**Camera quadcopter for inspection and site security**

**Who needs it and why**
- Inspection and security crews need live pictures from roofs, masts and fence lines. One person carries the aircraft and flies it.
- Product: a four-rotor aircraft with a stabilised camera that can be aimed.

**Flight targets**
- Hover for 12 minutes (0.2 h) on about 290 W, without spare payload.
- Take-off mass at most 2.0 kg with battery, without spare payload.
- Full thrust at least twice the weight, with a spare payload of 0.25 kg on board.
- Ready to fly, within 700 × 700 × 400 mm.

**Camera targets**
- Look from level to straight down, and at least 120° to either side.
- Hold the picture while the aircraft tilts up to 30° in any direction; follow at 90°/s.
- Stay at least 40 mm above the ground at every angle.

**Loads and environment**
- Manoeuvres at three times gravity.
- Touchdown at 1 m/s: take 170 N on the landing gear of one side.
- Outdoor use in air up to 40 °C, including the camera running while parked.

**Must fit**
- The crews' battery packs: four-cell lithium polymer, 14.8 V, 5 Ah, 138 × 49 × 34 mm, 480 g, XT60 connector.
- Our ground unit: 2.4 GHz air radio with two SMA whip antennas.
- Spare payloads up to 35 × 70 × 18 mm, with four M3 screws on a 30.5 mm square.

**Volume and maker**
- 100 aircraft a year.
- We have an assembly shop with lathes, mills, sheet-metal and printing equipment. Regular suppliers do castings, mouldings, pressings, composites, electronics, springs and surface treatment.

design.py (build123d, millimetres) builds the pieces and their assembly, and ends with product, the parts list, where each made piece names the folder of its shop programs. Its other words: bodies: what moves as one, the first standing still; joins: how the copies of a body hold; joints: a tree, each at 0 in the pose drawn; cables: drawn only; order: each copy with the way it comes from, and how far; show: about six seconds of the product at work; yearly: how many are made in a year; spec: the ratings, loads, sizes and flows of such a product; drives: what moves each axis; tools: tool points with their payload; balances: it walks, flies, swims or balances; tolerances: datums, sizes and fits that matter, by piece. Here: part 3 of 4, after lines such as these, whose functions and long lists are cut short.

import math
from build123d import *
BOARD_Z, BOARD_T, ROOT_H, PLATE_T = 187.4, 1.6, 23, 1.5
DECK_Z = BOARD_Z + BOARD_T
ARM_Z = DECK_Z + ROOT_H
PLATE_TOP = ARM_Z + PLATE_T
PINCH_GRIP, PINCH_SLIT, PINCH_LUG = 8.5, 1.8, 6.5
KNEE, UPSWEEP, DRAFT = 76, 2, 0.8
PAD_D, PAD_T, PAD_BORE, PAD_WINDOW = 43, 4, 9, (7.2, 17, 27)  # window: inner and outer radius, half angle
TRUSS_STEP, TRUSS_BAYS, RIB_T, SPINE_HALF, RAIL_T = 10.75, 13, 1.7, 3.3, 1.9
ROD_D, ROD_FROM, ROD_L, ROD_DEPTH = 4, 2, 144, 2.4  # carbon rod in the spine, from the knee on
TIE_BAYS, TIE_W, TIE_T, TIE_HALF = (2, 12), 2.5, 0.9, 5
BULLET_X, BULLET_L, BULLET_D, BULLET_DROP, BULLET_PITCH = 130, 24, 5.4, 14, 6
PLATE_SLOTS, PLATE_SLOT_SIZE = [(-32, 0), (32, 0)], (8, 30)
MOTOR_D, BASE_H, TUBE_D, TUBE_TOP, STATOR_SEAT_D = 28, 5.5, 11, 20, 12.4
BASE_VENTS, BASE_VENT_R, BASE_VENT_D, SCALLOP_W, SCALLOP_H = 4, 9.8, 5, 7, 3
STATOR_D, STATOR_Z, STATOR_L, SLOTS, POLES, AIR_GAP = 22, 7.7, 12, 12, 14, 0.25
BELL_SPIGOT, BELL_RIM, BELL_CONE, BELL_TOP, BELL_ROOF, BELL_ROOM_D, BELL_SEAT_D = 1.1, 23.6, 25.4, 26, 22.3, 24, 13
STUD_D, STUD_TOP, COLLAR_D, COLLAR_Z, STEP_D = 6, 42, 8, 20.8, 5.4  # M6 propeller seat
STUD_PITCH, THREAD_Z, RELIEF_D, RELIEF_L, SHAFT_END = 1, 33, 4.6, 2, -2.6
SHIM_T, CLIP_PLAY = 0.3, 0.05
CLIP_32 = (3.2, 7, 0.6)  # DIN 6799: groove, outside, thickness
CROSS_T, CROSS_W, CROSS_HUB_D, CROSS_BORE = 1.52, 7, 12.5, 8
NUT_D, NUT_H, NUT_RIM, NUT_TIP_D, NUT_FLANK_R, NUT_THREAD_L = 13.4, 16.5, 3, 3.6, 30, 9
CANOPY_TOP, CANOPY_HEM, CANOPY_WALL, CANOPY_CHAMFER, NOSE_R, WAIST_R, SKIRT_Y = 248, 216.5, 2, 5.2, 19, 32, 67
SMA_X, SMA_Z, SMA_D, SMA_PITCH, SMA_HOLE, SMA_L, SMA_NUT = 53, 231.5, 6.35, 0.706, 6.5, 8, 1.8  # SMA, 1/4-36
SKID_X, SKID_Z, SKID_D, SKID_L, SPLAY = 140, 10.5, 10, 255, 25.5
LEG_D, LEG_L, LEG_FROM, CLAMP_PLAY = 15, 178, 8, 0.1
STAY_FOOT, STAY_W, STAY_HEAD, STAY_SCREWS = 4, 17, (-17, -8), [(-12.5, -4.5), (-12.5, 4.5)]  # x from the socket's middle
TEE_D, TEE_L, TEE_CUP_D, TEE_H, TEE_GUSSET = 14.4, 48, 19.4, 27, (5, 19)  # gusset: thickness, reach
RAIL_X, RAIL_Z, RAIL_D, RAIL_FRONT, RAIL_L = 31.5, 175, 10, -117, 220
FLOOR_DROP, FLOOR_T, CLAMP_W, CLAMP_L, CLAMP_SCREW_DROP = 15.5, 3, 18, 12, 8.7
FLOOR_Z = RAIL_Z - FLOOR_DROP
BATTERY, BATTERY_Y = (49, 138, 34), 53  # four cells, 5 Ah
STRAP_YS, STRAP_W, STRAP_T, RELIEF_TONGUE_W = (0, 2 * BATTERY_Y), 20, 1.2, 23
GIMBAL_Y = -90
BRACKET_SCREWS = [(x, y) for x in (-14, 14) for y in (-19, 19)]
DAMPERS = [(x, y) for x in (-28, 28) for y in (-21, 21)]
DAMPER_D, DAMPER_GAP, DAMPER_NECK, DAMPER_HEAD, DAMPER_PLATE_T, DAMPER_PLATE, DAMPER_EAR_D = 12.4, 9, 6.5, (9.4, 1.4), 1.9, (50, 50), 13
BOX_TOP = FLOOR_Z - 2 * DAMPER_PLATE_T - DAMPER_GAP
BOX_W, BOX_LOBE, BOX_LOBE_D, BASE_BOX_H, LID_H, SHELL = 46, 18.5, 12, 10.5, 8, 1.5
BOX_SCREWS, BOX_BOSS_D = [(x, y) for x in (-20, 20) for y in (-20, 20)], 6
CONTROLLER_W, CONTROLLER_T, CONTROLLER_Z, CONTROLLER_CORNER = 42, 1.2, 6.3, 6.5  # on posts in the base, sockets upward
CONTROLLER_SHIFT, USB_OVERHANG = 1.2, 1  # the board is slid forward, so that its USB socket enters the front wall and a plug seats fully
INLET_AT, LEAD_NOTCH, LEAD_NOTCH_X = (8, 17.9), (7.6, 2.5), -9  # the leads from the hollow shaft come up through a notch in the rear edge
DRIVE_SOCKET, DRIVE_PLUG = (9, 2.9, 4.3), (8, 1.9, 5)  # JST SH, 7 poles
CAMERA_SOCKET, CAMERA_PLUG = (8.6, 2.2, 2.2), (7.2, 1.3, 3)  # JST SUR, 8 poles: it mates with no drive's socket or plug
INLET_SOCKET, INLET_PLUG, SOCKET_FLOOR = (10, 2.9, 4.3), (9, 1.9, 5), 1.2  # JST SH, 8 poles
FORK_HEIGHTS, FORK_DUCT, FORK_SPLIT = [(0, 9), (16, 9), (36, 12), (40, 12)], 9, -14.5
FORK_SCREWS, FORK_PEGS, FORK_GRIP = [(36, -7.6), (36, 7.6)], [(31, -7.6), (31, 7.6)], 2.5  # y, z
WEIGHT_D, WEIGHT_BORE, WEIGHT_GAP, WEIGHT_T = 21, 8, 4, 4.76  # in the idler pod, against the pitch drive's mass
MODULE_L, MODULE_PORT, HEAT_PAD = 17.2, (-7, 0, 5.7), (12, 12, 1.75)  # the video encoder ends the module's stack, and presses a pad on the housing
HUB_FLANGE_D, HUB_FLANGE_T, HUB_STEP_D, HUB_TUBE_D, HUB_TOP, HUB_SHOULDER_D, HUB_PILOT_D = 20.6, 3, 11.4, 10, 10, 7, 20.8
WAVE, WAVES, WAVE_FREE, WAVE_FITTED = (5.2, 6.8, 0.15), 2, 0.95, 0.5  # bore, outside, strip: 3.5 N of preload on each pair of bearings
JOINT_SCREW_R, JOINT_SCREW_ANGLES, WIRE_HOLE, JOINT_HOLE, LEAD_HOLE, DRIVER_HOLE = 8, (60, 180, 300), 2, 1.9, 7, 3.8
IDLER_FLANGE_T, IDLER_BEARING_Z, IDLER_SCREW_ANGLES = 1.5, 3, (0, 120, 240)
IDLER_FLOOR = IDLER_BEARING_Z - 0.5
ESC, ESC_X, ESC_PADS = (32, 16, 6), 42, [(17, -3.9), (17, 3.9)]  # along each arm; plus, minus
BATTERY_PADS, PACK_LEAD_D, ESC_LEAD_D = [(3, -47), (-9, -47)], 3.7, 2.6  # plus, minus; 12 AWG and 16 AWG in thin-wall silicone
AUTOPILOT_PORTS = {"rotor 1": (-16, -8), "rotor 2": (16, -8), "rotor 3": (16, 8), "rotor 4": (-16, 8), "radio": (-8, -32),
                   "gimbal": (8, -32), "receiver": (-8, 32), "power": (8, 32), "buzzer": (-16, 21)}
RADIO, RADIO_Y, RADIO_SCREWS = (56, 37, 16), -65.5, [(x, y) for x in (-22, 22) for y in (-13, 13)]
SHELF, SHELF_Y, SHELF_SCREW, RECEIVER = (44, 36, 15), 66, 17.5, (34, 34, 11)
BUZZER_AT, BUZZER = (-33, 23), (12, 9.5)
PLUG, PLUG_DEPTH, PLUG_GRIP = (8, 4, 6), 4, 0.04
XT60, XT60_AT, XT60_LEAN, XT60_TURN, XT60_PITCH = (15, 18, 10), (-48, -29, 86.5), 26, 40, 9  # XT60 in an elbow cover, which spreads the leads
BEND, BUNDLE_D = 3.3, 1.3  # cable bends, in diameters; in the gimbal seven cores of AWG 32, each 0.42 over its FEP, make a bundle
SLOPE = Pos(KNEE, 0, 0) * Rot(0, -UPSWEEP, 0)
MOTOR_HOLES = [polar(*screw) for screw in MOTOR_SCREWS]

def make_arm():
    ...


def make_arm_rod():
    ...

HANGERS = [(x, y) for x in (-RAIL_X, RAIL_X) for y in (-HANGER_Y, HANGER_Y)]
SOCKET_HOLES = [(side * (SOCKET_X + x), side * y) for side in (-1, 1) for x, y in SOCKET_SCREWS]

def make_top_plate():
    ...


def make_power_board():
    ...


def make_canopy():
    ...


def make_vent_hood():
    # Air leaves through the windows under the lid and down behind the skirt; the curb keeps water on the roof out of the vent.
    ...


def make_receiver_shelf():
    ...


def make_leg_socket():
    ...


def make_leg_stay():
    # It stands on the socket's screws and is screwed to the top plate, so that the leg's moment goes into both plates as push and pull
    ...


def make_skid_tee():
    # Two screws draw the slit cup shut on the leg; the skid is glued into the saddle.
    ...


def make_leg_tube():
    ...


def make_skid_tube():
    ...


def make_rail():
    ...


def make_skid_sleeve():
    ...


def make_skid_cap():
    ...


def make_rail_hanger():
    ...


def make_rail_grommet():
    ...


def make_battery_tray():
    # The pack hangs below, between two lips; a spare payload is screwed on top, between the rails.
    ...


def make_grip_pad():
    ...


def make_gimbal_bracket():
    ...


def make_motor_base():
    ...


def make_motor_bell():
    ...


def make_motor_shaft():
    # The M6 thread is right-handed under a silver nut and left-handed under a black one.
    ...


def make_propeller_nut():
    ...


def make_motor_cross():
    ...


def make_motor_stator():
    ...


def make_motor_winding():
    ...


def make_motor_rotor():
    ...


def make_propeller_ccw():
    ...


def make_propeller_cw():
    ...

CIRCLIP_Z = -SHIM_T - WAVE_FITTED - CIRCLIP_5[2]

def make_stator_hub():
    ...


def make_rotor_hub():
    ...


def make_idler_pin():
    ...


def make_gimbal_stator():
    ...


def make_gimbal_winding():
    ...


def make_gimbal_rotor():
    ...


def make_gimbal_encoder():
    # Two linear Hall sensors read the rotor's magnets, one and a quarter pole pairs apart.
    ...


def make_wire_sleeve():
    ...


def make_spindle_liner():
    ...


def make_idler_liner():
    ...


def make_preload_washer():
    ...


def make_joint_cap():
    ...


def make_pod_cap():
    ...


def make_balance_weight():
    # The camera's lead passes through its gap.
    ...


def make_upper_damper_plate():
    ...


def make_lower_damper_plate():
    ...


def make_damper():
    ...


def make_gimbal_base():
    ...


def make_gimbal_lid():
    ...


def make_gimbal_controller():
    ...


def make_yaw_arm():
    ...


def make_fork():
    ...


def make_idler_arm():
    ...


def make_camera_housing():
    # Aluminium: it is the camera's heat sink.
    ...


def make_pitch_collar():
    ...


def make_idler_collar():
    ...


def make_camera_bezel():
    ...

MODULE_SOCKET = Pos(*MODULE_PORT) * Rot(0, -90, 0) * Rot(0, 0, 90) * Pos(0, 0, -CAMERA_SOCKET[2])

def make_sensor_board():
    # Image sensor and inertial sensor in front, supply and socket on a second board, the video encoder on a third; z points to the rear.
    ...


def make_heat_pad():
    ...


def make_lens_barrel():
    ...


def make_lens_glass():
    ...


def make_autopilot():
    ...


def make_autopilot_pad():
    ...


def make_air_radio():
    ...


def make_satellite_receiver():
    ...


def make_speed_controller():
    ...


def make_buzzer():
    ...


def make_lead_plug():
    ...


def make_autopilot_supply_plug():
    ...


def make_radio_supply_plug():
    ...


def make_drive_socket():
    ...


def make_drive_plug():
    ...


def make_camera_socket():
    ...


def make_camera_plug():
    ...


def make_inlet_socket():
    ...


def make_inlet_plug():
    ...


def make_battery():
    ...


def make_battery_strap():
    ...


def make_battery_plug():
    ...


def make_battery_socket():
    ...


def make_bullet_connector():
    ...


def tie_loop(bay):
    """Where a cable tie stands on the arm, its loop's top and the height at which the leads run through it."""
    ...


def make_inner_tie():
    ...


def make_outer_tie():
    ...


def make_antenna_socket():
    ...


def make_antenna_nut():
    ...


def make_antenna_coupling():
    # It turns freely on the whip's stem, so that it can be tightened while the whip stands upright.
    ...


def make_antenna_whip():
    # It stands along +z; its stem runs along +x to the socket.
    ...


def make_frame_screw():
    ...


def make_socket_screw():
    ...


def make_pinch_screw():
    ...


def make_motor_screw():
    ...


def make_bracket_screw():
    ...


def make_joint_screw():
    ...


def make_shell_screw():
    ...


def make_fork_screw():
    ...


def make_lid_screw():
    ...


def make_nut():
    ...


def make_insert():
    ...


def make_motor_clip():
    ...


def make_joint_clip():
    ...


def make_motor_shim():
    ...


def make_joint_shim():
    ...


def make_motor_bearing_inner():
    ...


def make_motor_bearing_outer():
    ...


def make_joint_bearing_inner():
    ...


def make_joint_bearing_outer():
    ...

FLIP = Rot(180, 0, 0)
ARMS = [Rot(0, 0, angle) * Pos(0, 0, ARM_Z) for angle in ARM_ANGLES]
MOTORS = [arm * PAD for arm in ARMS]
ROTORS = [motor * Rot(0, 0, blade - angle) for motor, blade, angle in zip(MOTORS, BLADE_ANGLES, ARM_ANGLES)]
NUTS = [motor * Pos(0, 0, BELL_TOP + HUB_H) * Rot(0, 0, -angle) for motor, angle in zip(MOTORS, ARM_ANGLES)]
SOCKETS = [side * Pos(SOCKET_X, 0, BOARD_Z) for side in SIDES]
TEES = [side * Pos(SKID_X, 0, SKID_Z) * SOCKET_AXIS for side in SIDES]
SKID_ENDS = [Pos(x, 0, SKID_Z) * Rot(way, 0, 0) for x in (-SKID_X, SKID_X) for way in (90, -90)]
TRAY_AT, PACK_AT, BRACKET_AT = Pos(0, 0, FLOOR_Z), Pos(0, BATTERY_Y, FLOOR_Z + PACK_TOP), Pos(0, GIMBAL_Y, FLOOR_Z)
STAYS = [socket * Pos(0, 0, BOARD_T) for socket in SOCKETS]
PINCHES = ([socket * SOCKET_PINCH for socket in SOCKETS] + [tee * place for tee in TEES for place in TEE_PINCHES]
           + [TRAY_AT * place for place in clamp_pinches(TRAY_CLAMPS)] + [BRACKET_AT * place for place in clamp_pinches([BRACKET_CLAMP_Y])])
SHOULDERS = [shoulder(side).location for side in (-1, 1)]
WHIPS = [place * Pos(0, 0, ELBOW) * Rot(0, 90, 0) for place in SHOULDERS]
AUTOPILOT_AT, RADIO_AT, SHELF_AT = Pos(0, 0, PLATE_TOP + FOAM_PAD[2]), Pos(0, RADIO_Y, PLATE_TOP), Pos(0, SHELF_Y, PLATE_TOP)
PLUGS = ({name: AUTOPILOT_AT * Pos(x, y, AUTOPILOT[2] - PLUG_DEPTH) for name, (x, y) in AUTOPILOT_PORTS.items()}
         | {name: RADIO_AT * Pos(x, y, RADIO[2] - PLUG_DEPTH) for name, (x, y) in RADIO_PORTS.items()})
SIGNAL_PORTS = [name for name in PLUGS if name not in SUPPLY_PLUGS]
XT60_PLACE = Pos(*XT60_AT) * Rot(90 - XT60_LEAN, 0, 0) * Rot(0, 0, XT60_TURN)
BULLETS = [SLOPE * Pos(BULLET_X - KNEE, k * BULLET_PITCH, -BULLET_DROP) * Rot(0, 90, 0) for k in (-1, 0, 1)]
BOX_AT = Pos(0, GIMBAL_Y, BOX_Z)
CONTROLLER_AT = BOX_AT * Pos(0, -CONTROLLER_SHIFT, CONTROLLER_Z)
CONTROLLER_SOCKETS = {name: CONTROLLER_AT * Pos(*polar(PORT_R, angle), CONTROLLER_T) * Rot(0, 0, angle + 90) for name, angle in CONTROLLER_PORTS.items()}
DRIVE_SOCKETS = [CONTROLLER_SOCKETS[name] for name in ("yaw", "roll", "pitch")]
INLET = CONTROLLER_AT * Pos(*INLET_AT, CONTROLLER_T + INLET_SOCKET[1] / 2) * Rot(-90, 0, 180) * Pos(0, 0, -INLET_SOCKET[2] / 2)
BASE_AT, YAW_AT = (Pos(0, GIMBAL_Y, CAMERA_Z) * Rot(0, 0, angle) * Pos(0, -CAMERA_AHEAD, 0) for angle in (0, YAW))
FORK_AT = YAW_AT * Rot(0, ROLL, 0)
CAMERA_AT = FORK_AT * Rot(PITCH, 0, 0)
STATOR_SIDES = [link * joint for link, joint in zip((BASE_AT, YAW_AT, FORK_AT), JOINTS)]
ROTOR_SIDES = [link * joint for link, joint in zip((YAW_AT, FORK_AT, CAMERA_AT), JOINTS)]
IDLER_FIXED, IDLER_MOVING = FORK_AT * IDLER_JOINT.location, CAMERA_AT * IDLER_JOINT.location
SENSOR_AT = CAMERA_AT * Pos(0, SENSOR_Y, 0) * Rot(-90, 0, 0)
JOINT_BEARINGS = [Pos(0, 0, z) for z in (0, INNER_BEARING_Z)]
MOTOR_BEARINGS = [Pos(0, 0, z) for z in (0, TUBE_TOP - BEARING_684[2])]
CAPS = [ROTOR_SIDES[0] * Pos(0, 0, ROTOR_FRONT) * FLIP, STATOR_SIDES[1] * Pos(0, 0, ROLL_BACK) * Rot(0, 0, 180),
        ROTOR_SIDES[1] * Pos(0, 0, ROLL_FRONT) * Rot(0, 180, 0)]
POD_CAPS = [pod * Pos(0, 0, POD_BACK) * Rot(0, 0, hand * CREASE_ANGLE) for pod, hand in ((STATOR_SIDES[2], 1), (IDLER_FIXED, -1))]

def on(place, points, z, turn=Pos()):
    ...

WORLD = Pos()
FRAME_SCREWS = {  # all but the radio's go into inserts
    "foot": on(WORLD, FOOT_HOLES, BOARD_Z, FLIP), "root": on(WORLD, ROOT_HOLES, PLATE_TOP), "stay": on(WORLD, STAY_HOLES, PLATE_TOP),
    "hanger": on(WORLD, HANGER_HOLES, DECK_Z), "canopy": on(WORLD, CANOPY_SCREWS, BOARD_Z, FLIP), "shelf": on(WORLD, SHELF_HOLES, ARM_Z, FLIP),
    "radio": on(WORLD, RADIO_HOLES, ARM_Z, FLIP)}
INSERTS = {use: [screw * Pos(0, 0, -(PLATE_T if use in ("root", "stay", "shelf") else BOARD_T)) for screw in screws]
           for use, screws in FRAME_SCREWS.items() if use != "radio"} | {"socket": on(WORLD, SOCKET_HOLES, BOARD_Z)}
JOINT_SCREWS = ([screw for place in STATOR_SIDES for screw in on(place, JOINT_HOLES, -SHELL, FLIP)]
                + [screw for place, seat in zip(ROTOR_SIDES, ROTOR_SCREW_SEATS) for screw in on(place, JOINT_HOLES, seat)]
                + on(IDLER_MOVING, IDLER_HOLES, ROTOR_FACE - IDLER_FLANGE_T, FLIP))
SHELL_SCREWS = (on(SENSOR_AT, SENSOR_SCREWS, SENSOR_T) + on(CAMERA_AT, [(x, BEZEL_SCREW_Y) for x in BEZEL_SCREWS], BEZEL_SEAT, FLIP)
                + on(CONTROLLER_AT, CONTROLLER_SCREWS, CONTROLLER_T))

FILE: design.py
if __name__ == "__main__":
    arm, rod, base, bell = make_arm(), make_arm_rod(), make_motor_base(), make_motor_bell()
    shaft, nut, cross = make_motor_shaft(), make_propeller_nut(), make_motor_cross()
    stator, winding, rotor, motor_shim = make_motor_stator(), make_motor_winding(), make_motor_rotor(), make_motor_shim()
    motor_clip = make_motor_clip()
    motor_inner, motor_outer, joint_inner, joint_outer = make_motor_bearing_inner(), make_motor_bearing_outer(), make_joint_bearing_inner(), make_joint_bearing_outer()
    ccw, cw, esc, bullet = make_propeller_ccw(), make_propeller_cw(), make_speed_controller(), make_bullet_connector()
    inner_tie, outer_tie = make_inner_tie(), make_outer_tie()
    socket, tee, leg, skid = make_leg_socket(), make_skid_tee(), make_leg_tube(), make_skid_tube()
    sleeve, skid_cap, stay, grip_pad = make_skid_sleeve(), make_skid_cap(), make_leg_stay(), make_grip_pad()
    rail, hanger, grommet, strap = make_rail(), make_rail_hanger(), make_rail_grommet(), make_battery_strap()
    damper, plug = make_damper(), make_lead_plug()
    drive_socket, drive_plug, camera_plug = make_drive_socket(), make_drive_plug(), make_camera_plug()
    sma, sma_nut, coupling, whip = make_antenna_socket(), make_antenna_nut(), make_antenna_coupling(), make_antenna_whip()
    stator_hub, rotor_hub, encoder, cap = make_stator_hub(), make_rotor_hub(), make_gimbal_encoder(), make_joint_cap()
    joint_shim, preload_washer, joint_clip = make_joint_shim(), make_preload_washer(), make_joint_clip()
    spindle_liner, pod_cap = make_spindle_liner(), make_pod_cap()
    gimbal_stator, gimbal_winding, gimbal_rotor = make_gimbal_stator(), make_gimbal_winding(), make_gimbal_rotor()
    frame_screw, pinch_screw, motor_screw, bracket_screw = make_frame_screw(), make_pinch_screw(), make_motor_screw(), make_bracket_screw()
    socket_screw, joint_screw = make_socket_screw(), make_joint_screw()
    shell_screw, fork_screw, lid_screw, hex_nut = make_shell_screw(), make_fork_screw(), make_lid_screw(), make_nut()
    insert = make_insert()
    assembly = Compound(children=[
        Pos(0, 0, BOARD_Z) * make_power_board(),  # Power board-1
        Pos(0, 0, ARM_Z) * make_top_plate(),  # Top plate-1
        WORLD * make_canopy(),  # Canopy-1
        Pos(0, 0, CANOPY_TOP) * make_vent_hood(),  # Vent hood-1
        *[place * arm for place in ARMS],  # Arm
        *[place * SLOPE * Pos(ROD_FROM, 0, -ROD_DEPTH) * Rot(0, 90, 0) * rod for place in ARMS],  # Arm rod
        *[place * frame_screw for screws in FRAME_SCREWS.values() for place in screws],  # Frame screw
        *[place * insert for places in INSERTS.values() for place in places],  # Insert
        *[place * base for place in MOTORS],  # Motor base
        *[place * stator for place in MOTORS],  # Motor stator
        *[place * winding for place in MOTORS],  # Motor winding
        *[place * seat * motor_outer for place in MOTORS for seat in MOTOR_BEARINGS],  # Motor bearing outer ring
        *[place * seat * motor_inner for place in ROTORS for seat in MOTOR_BEARINGS],  # Motor bearing inner ring
        *[place * rotor for place in ROTORS],  # Motor rotor
        *[place * bell for place in ROTORS],  # Motor bell
        *[place * shaft for place in ROTORS[::2]],  # Motor shaft RH
        *[place * shaft for place in ROTORS[1::2]],  # Motor shaft LH
        *[place * Pos(0, 0, -SHIM_T) * motor_shim for place in ROTORS],  # Motor shim
        *[place * Pos(0, 0, -SHIM_T - CLIP_32[2]) * motor_clip for place in ROTORS],  # Motor clip
        *[place * Pos(0, 0, -PAD_T - CROSS_T) * cross for place in MOTORS],  # Motor cross
        *[screw * motor_screw for place in MOTORS for screw in on(place, MOTOR_HOLES, -PAD_T - CROSS_T, FLIP)],  # Motor screw with thread lock
        *[place * Pos(0, 0, BELL_TOP) * ccw for place in ROTORS[::2]],  # Propeller CCW
        *[place * Pos(0, 0, BELL_TOP) * cw for place in ROTORS[1::2]],  # Propeller CW
        *[place * nut for place in NUTS[::2]],  # Propeller nut RH
        *[place * nut for place in NUTS[1::2]],  # Propeller nut LH
        *[place * Pos(ESC_X, 0, -ROOT_H) * esc for place in ARMS],  # Speed controller
        *[place * spot * bullet for place in ARMS for spot in BULLETS],  # Bullet connector
        *[place * SLOPE * Pos(TIE_BAYS[0] * TRUSS_STEP, 0, 0) * inner_tie for place in ARMS],  # Inner cable tie
        *[place * SLOPE * Pos(TIE_BAYS[1] * TRUSS_STEP, 0, 0) * outer_tie for place in ARMS],  # Outer cable tie
        *[place * socket for place in SOCKETS],  # Leg socket
        *[place * stay for place in STAYS],  # Leg stay
        *[place * socket_screw for place in on(WORLD, SOCKET_HOLES, DECK_Z + STAY_FOOT)],  # Socket screw
        *[place * Pos(0, 0, LEG_FROM) * leg for place in TEES],  # Leg tube
        *[place * tee for place in TEES],  # Skid tee
        *[place * Pos(0, 0, -SKID_L / 2) * skid for place in SKID_ENDS[::2]],  # Skid tube
        *[place * Pos(0, 0, TEE_L / 2) * sleeve for place in SKID_ENDS],  # Skid sleeve
        *[place * Pos(0, 0, SKID_L / 2) * skid_cap for place in SKID_ENDS],  # Skid cap
        *[Pos(x, RAIL_FRONT, RAIL_Z) * Rot(-90, 0, 0) * rail for x in (-RAIL_X, RAIL_X)],  # Rail
        *[place * hanger for place in on(WORLD, HANGERS, RAIL_Z)],  # Rail hanger
        *[place * grommet for place in on(WORLD, HANGERS, RAIL_Z, Rot(90, 0, 0))],  # Rail grommet
        *[place * Pos(0, 0, PINCH_GRIP / 2) * pinch_screw for place in PINCHES],  # Pinch screw
        *[place * Pos(0, 0, -PINCH_GRIP / 2) * FLIP * hex_nut for place in PINCHES],  # Nut
        TRAY_AT * make_battery_tray(),  # Battery tray-1
        *[TRAY_AT * Pos(0, y, 0) * grip_pad for y in STRAP_YS],  # Grip pad
        PACK_AT * make_battery(),  # Battery-1
        *[TRAY_AT * Pos(0, y, 0) * strap for y in STRAP_YS],  # Battery strap
        XT60_PLACE * make_battery_plug(),  # Battery plug-1
        XT60_PLACE * make_battery_socket(),  # Battery socket-1
        Pos(0, 0, PLATE_TOP) * make_autopilot_pad(),  # Autopilot pad-1
        AUTOPILOT_AT * make_autopilot(),  # Autopilot-1
        RADIO_AT * make_air_radio(),  # Air radio-1
        SHELF_AT * make_receiver_shelf(),  # Receiver shelf-1
        SHELF_AT * Pos(0, 0, SHELF[2]) * make_satellite_receiver(),  # Satellite receiver-1
        Pos(*BUZZER_AT, PLATE_TOP) * make_buzzer(),  # Buzzer-1
        *[PLUGS[name] * plug for name in SIGNAL_PORTS],  # Lead plug
        PLUGS["power"] * make_autopilot_supply_plug(),  # Autopilot supply plug-1
        PLUGS["radio power"] * make_radio_supply_plug(),  # Radio supply plug-1
        *[place * sma for place in SHOULDERS],  # Antenna socket
        *[place * sma_nut for place in SHOULDERS],  # Antenna nut
        *[place * coupling for place in SHOULDERS],  # Antenna coupling
        *[place * whip for place in WHIPS],  # Antenna whip
        BRACKET_AT * make_gimbal_bracket(),  # Gimbal bracket-1
        *[place * bracket_screw for place in on(BRACKET_AT, BRACKET_SCREWS, FLOOR_T)],  # Bracket screw
        *[place * hex_nut for place in on(BRACKET_AT, BRACKET_SCREWS, -DAMPER_PLATE_T, FLIP)],  # Nut
        BRACKET_AT * Pos(0, 0, -DAMPER_PLATE_T) * make_upper_damper_plate(),  # Upper damper plate-1
        *[place * damper for place in on(BRACKET_AT, DAMPERS, -DAMPER_PLATE_T - DAMPER_GAP / 2)],  # Damper
        Pos(0, GIMBAL_Y, BOX_TOP) * make_lower_damper_plate(),  # Lower damper plate-1

        *[place * lid_screw for place in on(Pos(0, GIMBAL_Y, BOX_TOP), BOX_SCREWS, DAMPER_PLATE_T)],  # Lid screw
        BOX_AT * Pos(0, 0, BASE_BOX_H) * make_gimbal_lid(),  # Gimbal lid-1
        BOX_AT * make_gimbal_base(),  # Gimbal base-1
        CONTROLLER_AT * make_gimbal_controller(),  # Gimbal controller-1
        *[place * drive_socket for place in DRIVE_SOCKETS],  # Drive socket
        *[place * drive_plug for place in DRIVE_SOCKETS],  # Drive plug
        CONTROLLER_SOCKETS["camera"] * make_camera_socket(),  # Camera socket-1
        *[place * camera_plug for place in (CONTROLLER_SOCKETS["camera"], SENSOR_AT * MODULE_SOCKET)],  # Camera plug
        INLET * make_inlet_socket(),  # Inlet socket-1
        INLET * make_inlet_plug(),  # Inlet plug-1
        YAW_AT * make_yaw_arm(),  # Yaw arm-1
        FORK_AT * make_fork(),  # Fork-1
        FORK_AT * make_idler_arm(),  # Idler arm-1
        *[place * fork_screw for place in on(FORK_AT * Plane.YZ.location, FORK_SCREWS, FORK_SPLIT - FORK_GRIP, FLIP)],  # Fork screw
        *[place * cap for place in CAPS],  # Joint cap
        *[place * pod_cap for place in POD_CAPS],  # Pod cap
        IDLER_FIXED * Pos(0, 0, IDLER_FLOOR - WEIGHT_T) * make_balance_weight(),  # Balance weight-1
        *[place * stator_hub for place in STATOR_SIDES],  # Stator hub
        *[place * encoder for place in STATOR_SIDES],  # Gimbal encoder
        *[place * gimbal_stator for place in STATOR_SIDES],  # Gimbal stator
        *[place * gimbal_winding for place in STATOR_SIDES],  # Gimbal winding
        *[place * seat * joint_outer for place in STATOR_SIDES for seat in JOINT_BEARINGS],  # Joint bearing outer ring
        *[place * seat * joint_inner for place in ROTOR_SIDES for seat in JOINT_BEARINGS],  # Joint bearing inner ring
        IDLER_FIXED * Pos(0, 0, IDLER_BEARING_Z) * joint_outer,  # Joint bearing outer ring-7
        IDLER_MOVING * Pos(0, 0, IDLER_BEARING_Z) * joint_inner,  # Joint bearing inner ring-7
        *[place * rotor_hub for place in ROTOR_SIDES],  # Rotor hub
        *[place * gimbal_rotor for place in ROTOR_SIDES],  # Gimbal rotor
        *[place * Pos(0, 0, -SHIM_T) * joint_shim for place in ROTOR_SIDES],  # Joint shim
        *[place * Pos(0, 0, -SHIM_T - WAVE_FITTED / 2) * preload_washer for place in ROTOR_SIDES],  # Preload wave washer
        *[place * Pos(0, 0, CIRCLIP_Z) * joint_clip for place in ROTOR_SIDES],  # Joint clip
        *[place * spindle_liner for place in ROTOR_SIDES[:2]],  # Spindle liner
        *[place * joint_screw for place in JOINT_SCREWS],  # Joint screw with thread lock
        STATOR_SIDES[0] * Pos(JOINT_SCREW_R, 0, 0) * make_wire_sleeve(),  # Wire sleeve-1
        IDLER_MOVING * make_idler_pin(),  # Idler pin-1
        IDLER_MOVING * make_idler_liner(),  # Idler liner-1
        CAMERA_AT * make_camera_housing(),  # Camera housing-1
        CAMERA_AT * make_pitch_collar(),  # Pitch collar-1
        CAMERA_AT * make_idler_collar(),  # Idler collar-1
        CAMERA_AT * make_camera_bezel(),  # Camera bezel-1
        SENSOR_AT * make_sensor_board(),  # Sensor board-1
        SENSOR_AT * Pos(0, 0, MODULE_L) * make_heat_pad(),  # Heat pad-1
        SENSOR_AT * make_lens_barrel(),  # Lens barrel-1
        SENSOR_AT * make_lens_glass(),  # Lens glass-1
        *[place * shell_screw for place in SHELL_SCREWS],  # Shell screw
    ])


# ---------------------------------------------------------------- The product
def point(place, x=0, y=0, z=0):
    return [round(v, 3) for v in (place * Pos(x, y, z)).position]


def way(place, x=0, y=0, z=1):
    return [round(v, 5) for v in (place * Pos(x, y, z)).position - place.position]


def copies(name, first, count=1):
    return [f"{name}-{k}" for k in range(first, first + count)]


def numbered(name, places, use):
    uses = list(places)
    return copies(name, 1 + sum(len(places[before]) for before in uses[:uses.index(use)]), len(places[use]))


def frame_screws(use):
    return numbered("Frame screw", FRAME_SCREWS, use)


def inserts(use, k=0, each=None):
    """The inserts for one use, or the k-th piece's share of them."""
    names = numbered("Insert", INSERTS, use)
    return names[k * each:(k + 1) * each] if each else names


def put(names, source=None, travel=30, **more):
    return {"put": [names] if isinstance(names, str) else names, **({"from": list(source), "travel": travel} if source else {}), **more}


def group(name, *steps):
    return {"group": name, "steps": list(steps)}


def thread(male, d, pitch, z0, z1, at=(0, 0)):
    return {"male": male, "d": d, "pitch": pitch, "from": [*at, z0], "to": [*at, z1]}


def made(folder, material, finish, **more):
    return {"folder": folder, "material": material, "finish": finish, **more}


def unit(name, finish, grams, material=None, **more):
    return {"bought": name, "finish": finish, "grams": grams, **({"material": material} if material else {}), **more}


UP, DOWN, FRONT, REAR = (0, 0, 1), (0, 0, -1), (0, -1, 0), (0, 1, 0)
ROTOR_NAMES = ["front right rotor", "front left rotor", "rear left rotor", "rear right rotor"]
GIMBAL_AXES = ["gimbal yaw", "gimbal roll", "gimbal pitch"]
SHAFTS, PROPELLERS, PROPELLER_NUTS = ([f"{name} {hands[k % 2]}-{k // 2 + 1}" for k in range(4)] for name, hands in
                                      (("Motor shaft", ("RH", "LH")), ("Propeller", ("CCW", "CW")), ("Propeller nut", ("RH", "LH"))))
JOINT_SCREW = "Joint screw with thread lock"
IDLER_SCREWS = copies(JOINT_SCREW, len(JOINT_SCREWS) - 2, 3)
BLACK, GREY, CARBON = "#1c1d20 plastic", "#2a2c30 plastic", "#232426 plastic"
RED, DARK = "#c0142c anodised", "#151517 anodised"
STUD = [thread(True, STUD_D, STUD_PITCH, THREAD_Z, STUD_TOP)]
NUT_THREAD = [thread(False, STUD_D, STUD_PITCH, 0, NUT_THREAD_L)]
MOTOR = "2212 brushless outrunner motor with M6 shaft, balanced, 800 KV, 14.8 V, 11 A, 16 A peak"
BULLET_NUT = "bullet propeller nut M6 with tommy-bar hole and nylon locking patch"
GIMBAL_STATOR = "wound stator of a 1705 brushless gimbal motor, 24 ohm, 12 V 0.5 A"
CAMERA_MODULE, ANTENNA = "HD camera module with lens, inertial sensor and coaxial video output, 12 V 2 W", "2.4 GHz whip antenna, rigid right-angle, with free-turning coupling nut, SMA"

PIECES = {  # every circuit board, made or bought, is conformally coated
    "Power board": made("power_board", "FR4", "black"),
    "Top plate": made("top_plate", "phenolic laminate", BLACK),
    "Canopy": made("canopy", "PETG", GREY),
    "Vent hood": made("vent_hood", "PETG", "#e4ecee glass"),
    "Arm": made("arm", "PA6-GF30", BLACK),
    "Receiver shelf": made("receiver_shelf", "PETG", BLACK),
    "Leg socket": made("leg_socket", "PA12", BLACK),
    "Leg stay": made("leg_stay", "PA12", BLACK),
    "Skid tee": made("skid_tee", "PA12", BLACK),
    "Rail hanger": made("rail_hanger", "PA12", BLACK),
    "Battery tray": made("battery_tray", "PA12", BLACK),
    "Gimbal bracket": made("gimbal_bracket", "PA12", BLACK),
    "Motor cross": made("motor_cross", "aluminium 5052-H32", RED),
    "Upper damper plate": made("upper_damper_plate", "aluminium 5052-H32", DARK),
    "Lower damper plate": made("lower_damper_plate", "aluminium 5052-H32", DARK),
    "Gimbal lid": made("gimbal_lid", "PA12", GREY),
    "Gimbal base": made("gimbal_base", "PA12", GREY),
    "Gimbal controller": made("gimbal_controller", "FR4", "green"),
    "Yaw arm": made("yaw_arm", "PA12", GREY),
    "Fork": made("fork", "PA12", GREY),
    "Idler arm": made("idler_arm", "PA12", GREY),
    "Joint cap": made("joint_cap", "PA12", GREY),
    "Pod cap": made("pod_cap", "PA12", GREY),
    "Balance weight": made("balance_weight", "brass C260", "brass"),
    "Camera housing": made("camera_housing", "aluminium 6061-T6", "#2a2c30 anodised"),  # with a hot-surface mark lasered into top and back
    "Pitch collar": made("pitch_collar", "PA12", GREY),
    "Idler collar": made("idler_collar", "PA12", GREY),
    "Camera bezel": made("camera_bezel", "PA12", GREY),
    "Stator hub": made("stator_hub", "aluminium 7075-T6", "aluminium"),
    "Rotor hub": made("rotor_hub", "aluminium 7075-T6", "aluminium"),
    "Idler pin": made("idler_pin", "aluminium 7075-T6", "aluminium"),
    "Motor base": unit(MOTOR, RED, 7.3, "aluminium 6061-T6", threads=[thread(False, 3, 0.5, 0, BASE_H, at) for at in MOTOR_HOLES]),
    "Motor stator": unit(MOTOR, "steel", 12, "electrical steel M270-35A"),
    "Motor winding": unit(MOTOR, "copper", 9.5, "copper"),
    "Motor rotor": unit(MOTOR, "#17171a paint", 19, "steel", inside="nickel"),
    "Motor bell": unit(MOTOR, RED, 3.9, "aluminium 6061-T6"),
    "Motor shaft RH": unit(MOTOR, "stainless steel", 7, "stainless steel 420", threads=STUD),
    "Motor shaft LH": unit(MOTOR, "stainless steel", 7, "stainless steel 420", threads=STUD),
    "Motor bearing outer ring": unit(MOTOR, "steel", 0.6, "bearing steel 100Cr6"),
    "Motor bearing inner ring": unit(MOTOR, "steel", 0.4, "bearing steel 100Cr6"),
    "Motor shim": unit(MOTOR, "brass", 0.03, "brass"),
    "Motor clip": unit(MOTOR, "blackened steel", 0.1, "spring steel"),
    "Propeller nut RH": unit(f"{BULLET_NUT}, right-hand", "anodised aluminium", 3, "aluminium 6061-T6", threads=NUT_THREAD),
    "Propeller nut LH": unit(f"{BULLET_NUT}, left-hand", DARK, 3, "aluminium 6061-T6", threads=NUT_THREAD),
    "Gimbal stator": unit(GIMBAL_STATOR, "steel", 3.2, "electrical steel M270-35A"),
    "Gimbal winding": unit(GIMBAL_STATOR, "copper", 1.6, "copper"),
    "Gimbal rotor": unit("14-pole magnet rotor ring for a 1705 gimbal drive", "nickel", 3.8, "steel"),
    "Gimbal encoder": unit("Hall encoder ring board, 3.3 V", "green plastic", 0.3, "FR4"),
    "Propeller CCW": unit("propeller 10 x 4.5 inch, anticlockwise", "#46494e plastic", 10, "PA6-GF30"),
    "Propeller CW": unit("propeller 10 x 4.5 inch, clockwise", "#46494e plastic", 10, "PA6-GF30"),
    "Speed controller": unit("brushless speed controller 30 A, 2 to 4 cells, with current limit set to 14 A", "black plastic", 12),
    "Bullet connector": unit("3.5 mm bullet connector pair 40 A in shrink sleeve", "#d8342c plastic", 1.6),
    "Autopilot": unit("autopilot with gyroscopes, accelerometers and barometer, 5 V 2.5 W", "black plastic", 38),
    "Autopilot pad": unit("self-adhesive damping foam pad 40 x 60 x 3", "dark grey foam", 1, "foam"),
    "Air radio": unit("2.4 GHz control and video air radio, 12 V 4 W", DARK, 60, "aluminium",
                      threads=[thread(False, 2.5, 0.45, 0, 6, at) for at in RADIO_SCREWS]),
    "Satellite receiver": unit("GNSS receiver module with compass, 5 V 0.3 W", "#b9a98c plastic", 20),
    "Buzzer": unit("buzzer 12 mm, 5 V", "black plastic", 2),
    "Lead plug": unit("JST GH connector with crimped contacts", "#e9e4d4 plastic", 0.2),
    "Autopilot supply plug": unit("Molex CLIK-Mate connector, 6 poles, with crimped contacts", "#e9e4d4 plastic", 0.4),
    "Radio supply plug": unit("XT30 connector", "#e0b820 plastic", 0.9),
    "Drive socket": unit("JST SH socket connector BM07B-SRSS", "#e9e4d4 plastic", 0.1),
    "Drive plug": unit("JST SH connector, 7 poles, with crimped contacts", "white plastic", 0.06),
    "Camera socket": unit("JST SUR socket connector BM08B-SURS", "#e9e4d4 plastic", 0.05),
    "Camera plug": unit("JST SUR connector, 8 poles, pressed on its wires", "#8a8d92 plastic", 0.03),
    "Inlet socket": unit("JST SH socket connector SM08B-SRSS", "#e9e4d4 plastic", 0.1),
    "Inlet plug": unit("JST SH connector, 8 poles, with crimped contacts", "white plastic", 0.07),
    "Grip pad": unit("self-adhesive rubber pad 44 x 20 x 1.5", "black rubber", 1.5, "silicone"),
    "Battery": unit("LiPo battery 4S, 14.8 V 5 Ah, 30 C, removable, charged off the aircraft", "#26282c plastic", 480),
    "Battery strap": unit("hook and loop strap 20 x 250", "black fabric", 4, "fabric", flexible=True),
    "Battery plug": unit("XT60 plug 60 A, elbow", BLACK, 6, "PA6"),
    "Battery socket": unit("XT60 socket 60 A, elbow", BLACK, 5, "PA6"),
    "Antenna socket": unit("SMA bulkhead socket", "gold", 3, "brass", threads=[thread(True, SMA_D, SMA_PITCH, -CANOPY_WALL, SMA_L)]),
    "Antenna nut": unit("SMA panel nut 1/4-36 with captive washer", "gold", 0.4, "brass", threads=[thread(False, SMA_D, SMA_PITCH, 0, SMA_NUT)]),
    "Antenna coupling": unit(ANTENNA, "gold", 3, "brass", threads=[thread(False, SMA_D, SMA_PITCH, SMA_NUT + 1.4, SMA_L)]),
    "Antenna whip": unit(ANTENNA, BLACK, 12, "ABS"),
    "Sensor board": unit(CAMERA_MODULE, "green plastic", 5, "FR4"),
    "Lens barrel": unit(CAMERA_MODULE, "#0c0d0e plastic", 5, "PC"),
    "Lens glass": unit(CAMERA_MODULE, "#0d1816 glass", 0.3, "glass"),
    "Heat pad": unit("thermal gap pad 12 x 12 x 1.5, 3 W/mK", "#8fa3b5 rubber", 0.6, "silicone"),
    "Leg tube": unit("carbon fibre tube 15 x 13, 178 long", CARBON, 12, "carbon fibre"),
    "Skid tube": unit("carbon fibre tube 10 x 8, 255 long", CARBON, 11, "carbon fibre"),
    "Rail": unit("carbon fibre tube 10 x 8, 220 long", CARBON, 9.6, "carbon fibre"),
    "Arm rod": unit("carbon fibre rod 4, 144 long", CARBON, 2.8, "carbon fibre"),
    "Skid sleeve": unit("ribbed EVA foam skid sleeve 21 x 10", "#2b2928 foam", 3, "foam", inside="#b3202c foam"),
    "Skid cap": unit("rubber tube end cap 10", "black rubber", 0.6, "rubber EPDM"),
    "Rail grommet": unit("rubber grommet 10 x 12.5 x 5", "black rubber", 0.6, "rubber EPDM"),
    "Damper": unit("silicone gimbal damping ball 12 x 9", "black rubber", 1, "silicone"),
    "Inner cable tie": unit("cable tie 2.5 x 100", "#cfd2d4 plastic", 0.2, "PA6", flexible=True),
    "Outer cable tie": unit("cable tie 2.5 x 80", "#cfd2d4 plastic", 0.2, "PA6", flexible=True),
    "Joint bearing outer ring": unit("ball bearing MR85ZZ 5 x 8 x 2.5", "steel", 0.25, "bearing steel 100Cr6"),
    "Joint bearing inner ring": unit("ball bearing MR85ZZ 5 x 8 x 2.5", "steel", 0.15, "bearing steel 100Cr6"),
    "Wire sleeve": unit("insulating sleeve 2 x 1.6, 3 long", "white plastic", 0.01, "PVC"),
    "Spindle liner": unit("nylon liner tube 3.6 x 3.2, 17 long", "white plastic", 0.04, "PA6"),
    "Idler liner": unit("nylon liner tube 3.6 x 3.2, 12 long", "white plastic", 0.03, "PA6"),
    "Joint shim": unit("brass shim washer 5 x 6.2 x 0.3", "brass", 0.03, "brass"),
    "Preload wave washer": unit("wave spring washer 5.2 x 6.8 x 0.08, 0.7 high", "stainless steel", 0.01, "stainless spring steel 301", flexible=True),
    "Joint clip": unit("circlip DIN 471 5 x 0.6", "blackened steel", 0.1, "spring steel", flexible=True),
    "Frame screw": {"bought": "ISO4762 M2.5x6", "finish": "blackened steel"},  # with a nylon locking patch
    "Socket screw": {"bought": "ISO4762 M2.5x10", "finish": "blackened steel"},
    "Pinch screw": {"bought": "ISO4762 M2.5x12", "finish": "blackened steel"},
    "Motor screw with thread lock": {"bought": "ISO7380 M3x10", "finish": "blackened steel"},
    "Bracket screw": {"bought": "ISO7045 M2.5x8", "finish": "brass"},
    JOINT_SCREW: {"bought": "ISO7045 M1.6x4"},
    "Shell screw": {"bought": "TAPPING 1.7x5", "finish": "blackened steel"},
    "Fork screw": {"bought": "TAPPING 1.7x6.5", "finish": "blackened steel"},
    "Lid screw": {"bought": "TAPPING 2.2x16", "finish": "blackened steel"},
    "Nut": {"bought": "ISO10511 M2.5", "finish": "blackened steel"},
    "Insert": {"bought": "INSERT M2.5x4"},
}


def stator_side(k):
    n = k + 1
    return ([f"{name}-{n}" for name in ("Stator hub", "Gimbal encoder", "Gimbal stator", "Gimbal winding")]
            + copies("Joint bearing outer ring", 2 * k + 1, 2) + copies(JOINT_SCREW, 3 * k + 1, 3))


def rotor_side(k):
    n = k + 1
    return ([f"{name}-{n}" for name in ("Rotor hub", "Gimbal rotor", "Joint shim", "Preload wave washer", "Joint clip")]
            + copies("Joint bearing inner ring", 2 * k + 1, 2) + copies(JOINT_SCREW, 3 * k + 10, 3))


def motor_rotor(k):
    return [SHAFTS[k], *[f"Motor {piece}-{k + 1}" for piece in ("rotor", "bell", "shim", "clip")], *copies("Motor bearing inner ring", 2 * k + 1, 2)]


def motor_stator(k):
    return [*[f"Motor {piece}-{k + 1}" for piece in ("base", "stator", "winding")], *copies("Motor bearing outer ring", 2 * k + 1, 2)]


# The gimbal's base floats on its four dampers and the battery connector hangs on its leads; both count as frame
BODIES = {
    "frame": ["Power board-1"],
    **{name: [*motor_rotor(k), PROPELLERS[k], PROPELLER_NUTS[k]] for k, name in enumerate(ROTOR_NAMES)},
    "yaw arm": ["Yaw arm-1", *copies("Joint cap", 1, 2), "Spindle liner-1", *rotor_side(0), *stator_side(1)],
    "fork": ["Fork-1", "Idler arm-1", *copies("Fork screw", 1, 2), "Joint cap-3", *copies("Pod cap", 1, 2), "Balance weight-1", "Spindle liner-2",
             "Joint bearing outer ring-7", *rotor_side(1), *stator_side(2)],
    "camera": ["Camera housing-1", "Pitch collar-1", "Idler collar-1", "Camera bezel-1", "Sensor board-1", "Lens barrel-1", "Lens glass-1", "Heat pad-1",
               "Camera plug-2", "Idler pin-1", "Idler liner-1", "Joint bearing inner ring-7", *IDLER_SCREWS, *copies("Shell screw", 1, 6), *rotor_side(2)],
}

JOINS = [
    *[[name, f"Arm-{k + 1}", "press"] for k in range(4) for name in inserts("foot", k, 2) + inserts("root", k, 4)],
    *[[name, f"Leg socket-{k + 1}", "press"] for k in range(2) for name in inserts("socket", k, 4)],
    *[[name, f"Leg stay-{k + 1}", "press"] for k in range(2) for name in inserts("stay", k, 2)],
    *[[name, f"Rail hanger-{k + 1}", "press"] for k in range(4) for name in inserts("hanger", k, 2)],
    *[[name, "Canopy-1", "press"] for name in inserts("canopy")],
    *[[name, "Receiver shelf-1", "press"] for name in inserts("shelf")],
    *[join for n in range(1, 5) for join in (
        [f"Arm rod-{n}", f"Arm-{n}", "glue"], [f"Speed controller-{n}", "Power board-1", "glue"],
        [f"Inner cable tie-{n}", f"Arm-{n}", "tie"], [f"Outer cable tie-{n}", f"Arm-{n}", "tie"],
        [f"Skid sleeve-{n}", f"Skid tube-{(n + 1) // 2}", "press"], [f"Skid cap-{n}", f"Skid tube-{(n + 1) // 2}", "press"],
        [f"Rail grommet-{n}", f"Rail hanger-{n}", "snap"], [f"Rail grommet-{n}", f"Rail-{(n + 1) // 2}", "press"],
        [f"Damper-{n}", "Upper damper plate-1", "snap"], [f"Damper-{n}", "Lower damper plate-1", "snap"])],
    *[join for n in (1, 2) for join in (
        [f"Leg socket-{n}", f"Leg tube-{n}", "clamp"], [f"Skid tee-{n}", f"Leg tube-{n}", "clamp"], [f"Skid tee-{n}", f"Skid tube-{n}", "glue"],
        ["Battery tray-1", f"Rail-{n}", "clamp"], ["Gimbal bracket-1", f"Rail-{n}", "clamp"], [f"Grip pad-{n}", "Battery tray-1", "glue"],
        [f"Spindle liner-{n}", f"Rotor hub-{n}", "glue"], [f"Antenna coupling-{n}", f"Antenna whip-{n}", "snap"],
        [f"Battery strap-{n}", "Battery-1", "tie"], [f"Battery strap-{n}", "Battery tray-1", "tie"])],  # closed by hook and loop
    *[join for n in range(1, 4) for join in (
        [f"Gimbal stator-{n}", f"Stator hub-{n}", "glue"], [f"Gimbal encoder-{n}", f"Stator hub-{n}", "glue"],
        [f"Gimbal rotor-{n}", f"Rotor hub-{n}", "glue"], [f"Joint clip-{n}", f"Rotor hub-{n}", "snap"],
        [f"Drive socket-{n}", "Gimbal controller-1", "solder"], [f"Drive plug-{n}", f"Drive socket-{n}", "press"])],
    *[join for name in ("Camera", "Inlet") for join in (
        [f"{name} socket-1", "Gimbal controller-1", "solder"], [f"{name} plug-1", f"{name} socket-1", "press"])],
    ["Camera plug-2", "Sensor board-1", "press"], ["Heat pad-1", "Sensor board-1", "glue"], ["Balance weight-1", "Idler arm-1", "glue"],
    ["Pitch collar-1", "Camera housing-1", "glue"], ["Idler collar-1", "Camera housing-1", "glue"],
    # Each bearing has one pressed ring. The inner bearing's outer ring is bonded with retaining compound on activator, which sets under the wave washer's preload.
    *[join for n in range(1, 4) for join in (
        [f"Joint bearing outer ring-{2 * n - 1}", f"Stator hub-{n}", "press"], [f"Joint bearing inner ring-{2 * n}", f"Rotor hub-{n}", "press"],
        [f"Joint bearing outer ring-{2 * n}", f"Stator hub-{n}", "glue"])],
    ["Joint bearing outer ring-7", "Idler arm-1", "glue"], ["Joint bearing inner ring-7", "Idler pin-1", "press"],
    ["Wire sleeve-1", "Stator hub-1", "glue"], ["Idler liner-1", "Idler pin-1", "glue"], ["Lens barrel-1", "Sensor board-1", "glue"],
    *[[f"Joint cap-{k + 1}", owner, "glue"] for k, owner in enumerate(("Yaw arm-1", "Yaw arm-1", "Fork-1"))],
    ["Pod cap-1", "Fork-1", "glue"], ["Pod cap-2", "Idler arm-1", "glue"], ["Vent hood-1", "Canopy-1", "glue"],
    ["Autopilot pad-1", "Top plate-1", "glue"], ["Autopilot-1", "Autopilot pad-1", "glue"], ["Buzzer-1", "Top plate-1", "glue"],
    ["Satellite receiver-1", "Receiver shelf-1", "glue"], ["Battery plug-1", "Battery socket-1", "press"], ["Lens glass-1", "Lens barrel-1", "glue"],
    # The plugs are latched
    *[[f"Lead plug-{k + 1}", "Autopilot-1" if name in AUTOPILOT_PORTS else "Air radio-1", "press"] for k, name in enumerate(SIGNAL_PORTS)],
    ["Autopilot supply plug-1", "Autopilot-1", "press"], ["Radio supply plug-1", "Air radio-1", "press"],
]


def bearing(n):
    return [f"Joint bearing outer ring-{n}", f"Joint bearing inner ring-{n}"]


def arm_steps(k):
    """One arm with its inserts, rod and motor."""
    n, up, down = k + 1, way(MOTORS[k]), way(MOTORS[k], z=-1)
    return [
        group(f"arm {n}", put(f"Arm-{n}"), put(inserts("root", k, 4), UP, 8), put(inserts("foot", k, 2), DOWN, 8), put(f"Arm rod-{n}", DOWN, 25),
              put(motor_stator(k) + motor_rotor(k), up, 10), put(f"Motor cross-{n}", down, 10), put(copies("Motor screw with thread lock", 4 * k + 1, 4), down, 14)),
        put(f"@arm {n}", UP), put(frame_screws("foot")[2 * k:2 * n], DOWN, 10)]


def pinch_steps(first, count=1):
    return [step for k in range(first, first + count)
            for step in (put(f"Nut-{k + 1}", way(PINCHES[k], z=-1), 8), put(f"Pinch screw-{k + 1}", way(PINCHES[k]), 18))]


def leg_steps(k):
    """One skid with its leg, clamped into its socket."""
    n, along = k + 1, way(TEES[k])
    return [
        group(f"skid {n}", put(f"Skid tee-{n}"), put(f"Skid tube-{n}", FRONT, 160), put(f"Leg tube-{n}", along), *pinch_steps(len(SOCKETS) + 2 * k, 2),
              put(f"Skid sleeve-{2 * n - 1}", FRONT, 105), put(f"Skid sleeve-{2 * n}", REAR, 105), put(f"Skid cap-{2 * n - 1}", FRONT, 12),
              put(f"Skid cap-{2 * n}", REAR, 12)),
        put(f"@skid {n}", way(TEES[k], z=-1)), *pinch_steps(k)]


def drive_steps(k):
    """The direct drive of one gimbal axis, built as a cartridge. Each bare hub lies on the anvil to take its bearing; then the two halves slide together."""
    n, out, back = k + 1, way(STATOR_SIDES[k]), way(STATOR_SIDES[k], z=-1)
    return [
        group(f"gimbal rotor {n}", put(f"Rotor hub-{n}"), put(bearing(2 * n), back, 14), put(f"Gimbal rotor-{n}", back, 16),
              *[put(f"Spindle liner-{n}", out, 20)] * (k < 2)),
        group(f"gimbal drive {n}", put(f"Stator hub-{n}"), put(bearing(2 * n - 1), back, 5),
              *[put("Wire sleeve-1", back, 5)] * (k == 0), put(f"Gimbal encoder-{n}", out, 10), put([f"Gimbal stator-{n}", f"Gimbal winding-{n}"], out, 8),
              put(f"@gimbal rotor {n}", out, 15), *[put(f"{name}-{n}", back, 4) for name in ("Joint shim", "Preload wave washer", "Joint clip")])]


def mount_rotor(k):
    return [put(f"@gimbal drive {k + 1}", way(ROTOR_SIDES[k], z=-1), 12), put(copies(JOINT_SCREW, 3 * k + 10, 3), way(ROTOR_SIDES[k]), 40 if k == 2 else 10)]


def mount_stator(k, link):
    return [put(f"@{link}", way(STATOR_SIDES[k]), 12), put(copies(JOINT_SCREW, 3 * k + 1, 3), way(STATOR_SIDES[k], z=-1), 14)]


def cap_step(k):
    """Out of its seat, and then sideways past the camera."""
    return put(f"Joint cap-{k + 1}", path=[way(CAPS[k], z=-3), way(CAPS[k], (-40, 30, 40)[k], 0, 0)])


IDLER_SIDE, AHEAD = way(IDLER_FIXED, z=-1), way(CAMERA_AT, 0, -1, 0)
ORDER = [
    put("Power board-1"), put(copies("Speed controller", 1, 4), UP),
    *[step for k in range(4) for step in arm_steps(k)],
    *[step for k in range(2) for step in (group(f"socket {k + 1}", put(f"Leg socket-{k + 1}"), put(inserts("socket", k, 4), UP, 8)),
                                          group(f"stay {k + 1}", put(f"Leg stay-{k + 1}"), put(inserts("stay", k, 2), UP, 8)),
                                          put(f"@socket {k + 1}", DOWN), put(f"@stay {k + 1}", UP), put(copies("Socket screw", 4 * k + 1, 4), UP, 14))],
    *[group(f"hanger {k + 1}", put(f"Rail hanger-{k + 1}"), put(inserts("hanger", k, 2), UP, 8), put(f"Rail grommet-{k + 1}", FRONT, 10)) for k in range(4)],
    group("rails", put("Battery tray-1"), put(copies("Grip pad", 1, 2), DOWN, 12), put(["@hanger 2", "@hanger 4"], UP), put(copies("Rail", 1, 2), FRONT, 230),
          put(["@hanger 1", "@hanger 3"], FRONT, 65), *pinch_steps(len(PINCHES) - 6, 4)),
    put("@rails", DOWN, 40), put(frame_screws("hanger"), UP, 10),
    group("shelf", put("Receiver shelf-1"), put(inserts("shelf"), DOWN, 8), put("Satellite receiver-1", UP)),
    group("top deck", put("Top plate-1"), put("Air radio-1", UP), put(frame_screws("radio"), DOWN, 10), put("@shelf", UP),
          put(frame_screws("shelf"), DOWN, 10)),
    put("@top deck", UP), put(frame_screws("root") + frame_screws("stay"), UP, 25),
    put("Autopilot pad-1", UP), put("Autopilot-1", UP), put("Buzzer-1", UP),
    put([*copies("Lead plug", 1, len(SIGNAL_PORTS)), "Autopilot supply plug-1", "Radio supply plug-1"], UP, 10),
    put(copies("Bullet connector", 1, 12), DOWN), put(copies("Inner cable tie", 1, 4) + copies("Outer cable tie", 1, 4), in_place="tied"),
    group("canopy", put("Canopy-1"), put(inserts("canopy"), DOWN, 8), put("Vent hood-1", UP, 10),
          *[step for k, place in enumerate(SHOULDERS) for step in (put(f"Antenna socket-{k + 1}", way(place, z=-1), 14),
                                                                   put(f"Antenna nut-{k + 1}", way(place), 10))]),
    put("@canopy", UP, 65), put(frame_screws("canopy"), DOWN, 10),
    *[step for k in range(2) for step in leg_steps(k)],
    *[step for k in range(3) for step in drive_steps(k)],
    # Each lead is drawn through its spindles and ducts as the links go together, with the caps off; its plug goes on at the controller.
    group("camera front", put("Camera bezel-1"), put(["Sensor board-1", "Lens barrel-1", "Lens glass-1"], way(SENSOR_AT), 25),
          put(copies("Shell screw", 1, 4), way(SENSOR_AT), 22), put("Camera plug-2", way(SENSOR_AT * MODULE_SOCKET), 10), put("Heat pad-1", way(SENSOR_AT), 6)),
    group("camera", put("Camera housing-1"), put("Pitch collar-1", way(ROTOR_SIDES[2], z=-1), 10), put("Idler collar-1", IDLER_SIDE, 10), *mount_rotor(2),
          put("Idler pin-1", IDLER_SIDE, 12), put(IDLER_SCREWS, IDLER_SIDE, 12), put("Idler liner-1", IDLER_SIDE, 14), put(bearing(7), IDLER_SIDE, 8),
          put("@camera front", AHEAD, 40), put(copies("Shell screw", 5, 2), way(CAMERA_AT, z=-1), 8)),
    group("fork", put("Fork-1"), *mount_rotor(1), *mount_stator(2, "camera"), put("Idler arm-1", IDLER_SIDE, 12),
          put(copies("Fork screw", 1, 2), IDLER_SIDE, 18), put("Balance weight-1", IDLER_SIDE, 10)),
    group("yaw arm", put("Yaw arm-1"), *mount_rotor(0), *mount_stator(1, "fork")),
    group("controller", put("Gimbal controller-1"), put([*copies("Drive socket", 1, 3), "Camera socket-1", "Inlet socket-1"], UP, 8)),
    group("bracket", put("Gimbal bracket-1"), put("Upper damper plate-1", DOWN, 10), put(copies("Bracket screw", 1, 4), UP, 12),
          put(copies("Nut", len(PINCHES) + 1, 4), DOWN, 8)),
    group("gimbal", put("Gimbal base-1"), *mount_stator(0, "yaw arm"), put("@controller", path=[[0, CONTROLLER_SHIFT, 0], [0, 0, 12]]),
          put(copies("Shell screw", 7, 4), UP, 10), put([*copies("Drive plug", 1, 3), "Camera plug-1"], UP, 10),
          *[cap_step(k) for k in range(3)], *[put(f"Pod cap-{k + 1}", way(place, z=-1), 6) for k, place in enumerate(POD_CAPS)],
          put("Gimbal lid-1", UP, 12), put("Lower damper plate-1", UP, 10), put(copies("Lid screw", 1, 4), UP, 20),
          put(copies("Damper", 1, 4), UP, 8), put("@bracket", UP, 10)),
    put("@gimbal", FRONT, 45), *pinch_steps(len(PINCHES) - 2, 2), put("Inlet plug-1", REAR, 10),
    *[put([f"Antenna coupling-{k + 1}", f"Antenna whip-{k + 1}"], way(place), 12) for k, place in enumerate(SHOULDERS)],
    *[step for k, place in enumerate(MOTORS) for step in (put(PROPELLERS[k], way(place), 20), put(PROPELLER_NUTS[k], way(place), 12))],
    put("Battery-1", DOWN, 40), put(copies("Battery strap", 1, 2), in_place="wound"),
    put("Battery plug-1", way(XT60_PLACE), 10), put("Battery socket-1", way(XT60_PLACE, z=-1), 10),
]


def cable(d, finish, *legs):
    """A lead along straight runs with round bends. Each leg is (body, place, corners in that place)."""
    corners = [(body, (place * Pos(*p)).position) for body, place, points in legs for p in points]
    runs = [b - a for (_, a), (_, b) in zip(corners, corners[1:])]
    needs = [0] + [BEND * d * math.tan(math.radians(u.get_angle(v)) / 2) for u, v in zip(runs, runs[1:])] + [0]
    shares = [min(1, run.length / max(a + b, 0.001)) for run, a, b in zip(runs, needs, needs[1:])]
    through = [(*corners[0], runs[0])]
    for k, (body, corner) in enumerate(corners[1:-1]):
        back = needs[k + 1] * min(shares[k], shares[k + 1])
        through += [(body, corner - runs[k].normalized() * back, runs[k]), (body, corner + runs[k + 1].normalized() * back, runs[k + 1])]
    through.append((*corners[-1], runs[-1]))
    kept = [b for a, b in zip([None] + through, through) if not a or (a[1] - b[1]).length > 0.3]
    return {"d": d, "finish": finish, "through": [[body, [round(v, 2) for v in at], [round(v, 3) for v in run.normalized()]] for body, at, run in kept]}


def frame_cable(d, finish, *points):
    return cable(d, finish, ("frame", WORLD, points))


def port(name, above=-PLUG[2]):
    """The contacts of a plug on the autopilot or on the radio, or a point above the plug."""
    return tuple(point(PLUGS[name], z=PLUG[2] + above))


def phase_leads(k, lane):
    """From a speed controller to a bullet connector under the arm, and from there up through pad and base to the winding."""
    (inner_x, _, inner_z), (outer_x, _, outer_z) = tie_loop(TIE_BAYS[0]), tie_loop(TIE_BAYS[1])
    y, esc_end, esc_z, dip = 2.1 * lane, ESC_X + ESC[0] / 2, ESC[2] / 2 - ROOT_H, -8.6 - 0.9 * (lane == 0)
    vent = (-BASE_VENT_R + (1.2 if lane == 0 else -0.6), 1.05 * lane)
    under_arm, bullet = ARMS[k] * SLOPE * Pos(-KNEE, 0, 0), ARMS[k] * BULLETS[lane + 1]
    return [cable(1.8, "black rubber", ("frame", ARMS[k], [(esc_end, 2 * y, esc_z), (esc_end + 16, 2 * y, esc_z)]),
                  ("frame", under_arm, [(inner_x - 5, y, inner_z), (inner_x + 7, y, inner_z)]), ("frame", bullet, [(0, 0, -7), (0, 0, 0)])),
            cable(1.8, "black rubber", ("frame", bullet, [(0, 0, BULLET_L), (0, 0, BULLET_L + 9)]),
                  ("frame", under_arm, [(outer_x - 12, y, outer_z), (outer_x + 7, y, outer_z)]),
                  ("frame", MOTORS[k], [(-24, y, dip), (*vent, dip), (*vent, STATOR_Z - 1.5)]))]


def controller_leads(k):
    """Supply from the power board's pads, and the pulse line from the autopilot through a slot of the top plate."""
    start, z, name = ESC_X - ESC[0] / 2, ESC[2] / 2 - ROOT_H, f"rotor {k + 1}"
    x, y, _ = port(name)
    slot_x = math.copysign(PLATE_SLOTS[1][0], x)
    return [*[cable(ESC_LEAD_D, finish, ("frame", ARMS[k], [(pad_x, pad_y, -ROOT_H), (pad_x, pad_y, z + 9), (start + 9, pad_y, z + 9), (start + 19, pad_y, z + 3)]))
              for (pad_x, pad_y), finish in zip(ESC_PADS, ("red rubber", "black rubber"))],
            cable(1.4, "white plastic", ("frame", WORLD, [port(name), port(name, 6), (slot_x, y, port(name, 6)[2]), (slot_x, y, ARM_Z - 8)]),
                  ("frame", ARMS[k], [(start + 8, 0, -9), (start + 8, 0, ESC[2] - ROOT_H)]))]


def battery_leads(pole, finish):
    """From the pack to the socket, and from the plug to the power board's pads."""
    y, (pad_x, pad_y), end = XT60_PITCH * (pole - 0.5), BATTERY_PADS[pole], XT60[0] / 2 + 2.5
    _, pack_y, pack_z = point(PACK_AT, y=-BATTERY[1] / 2, z=-BATTERY[2])
    x, z = -4 - 12 * pole, pack_z + 9
    return [cable(PACK_LEAD_D, finish, ("frame", XT60_PLACE, [(end - 1, y, XT60[2] / 2), (end + 36 - 9 * pole, y, XT60[2] / 2)]),
                  ("frame", WORLD, [(pad_x, pad_y + 5, pack_z - 4), (pad_x, pad_y, FLOOR_Z - 10), (pad_x, pad_y, BOARD_Z)])),
            cable(PACK_LEAD_D, finish, ("frame", XT60_PLACE, [(end - 1, y, -XT60[2] / 2), (end + 30 - 9 * pole, y, -XT60[2] / 2)]),
                  ("frame", WORLD, [(x, pack_y - 22, z - 1), (x, pack_y, z)]))]

def from_controller(name, x, y):
    """From a plug on the gimbal controller, round the board's rear edge, and under the board to a place over the yaw drive."""
    lane = ("roll", "camera", "yaw", "pitch").index(name)
    edge_x, edge_y, low, high = LEAD_NOTCH_X + 1.6 * (lane - 1.5), BOX_W / 2 - SHELL - 1.1, CONTROLLER_Z - 2.1, BASE_BOX_H + LID_H - SHELL - 1.1
    plug = (BOX_AT.inverse() * CONTROLLER_SOCKETS[name]).position + (0, 0, SOCKET_FLOOR + (CAMERA_PLUG if name == "camera" else DRIVE_PLUG)[2])
    over = plug + Vector(edge_x - plug.X, edge_y - plug.Y, 0).normalized() * (high - plug.Z) * 1.5
    return [tuple(plug), (over.X, over.Y, high), (edge_x, edge_y, high), (edge_x, edge_y, low), (x, y, low)]


def yaw_lead():
    """Phases and encoder lines, through the sleeve in the stator hub."""
    return cable(BUNDLE_D, "black plastic", ("frame", BOX_AT, [*from_controller("yaw", 0, JOINT_SCREW_R), (0, JOINT_SCREW_R, -SHELL - HUB_FLANGE_T - 0.6)]))
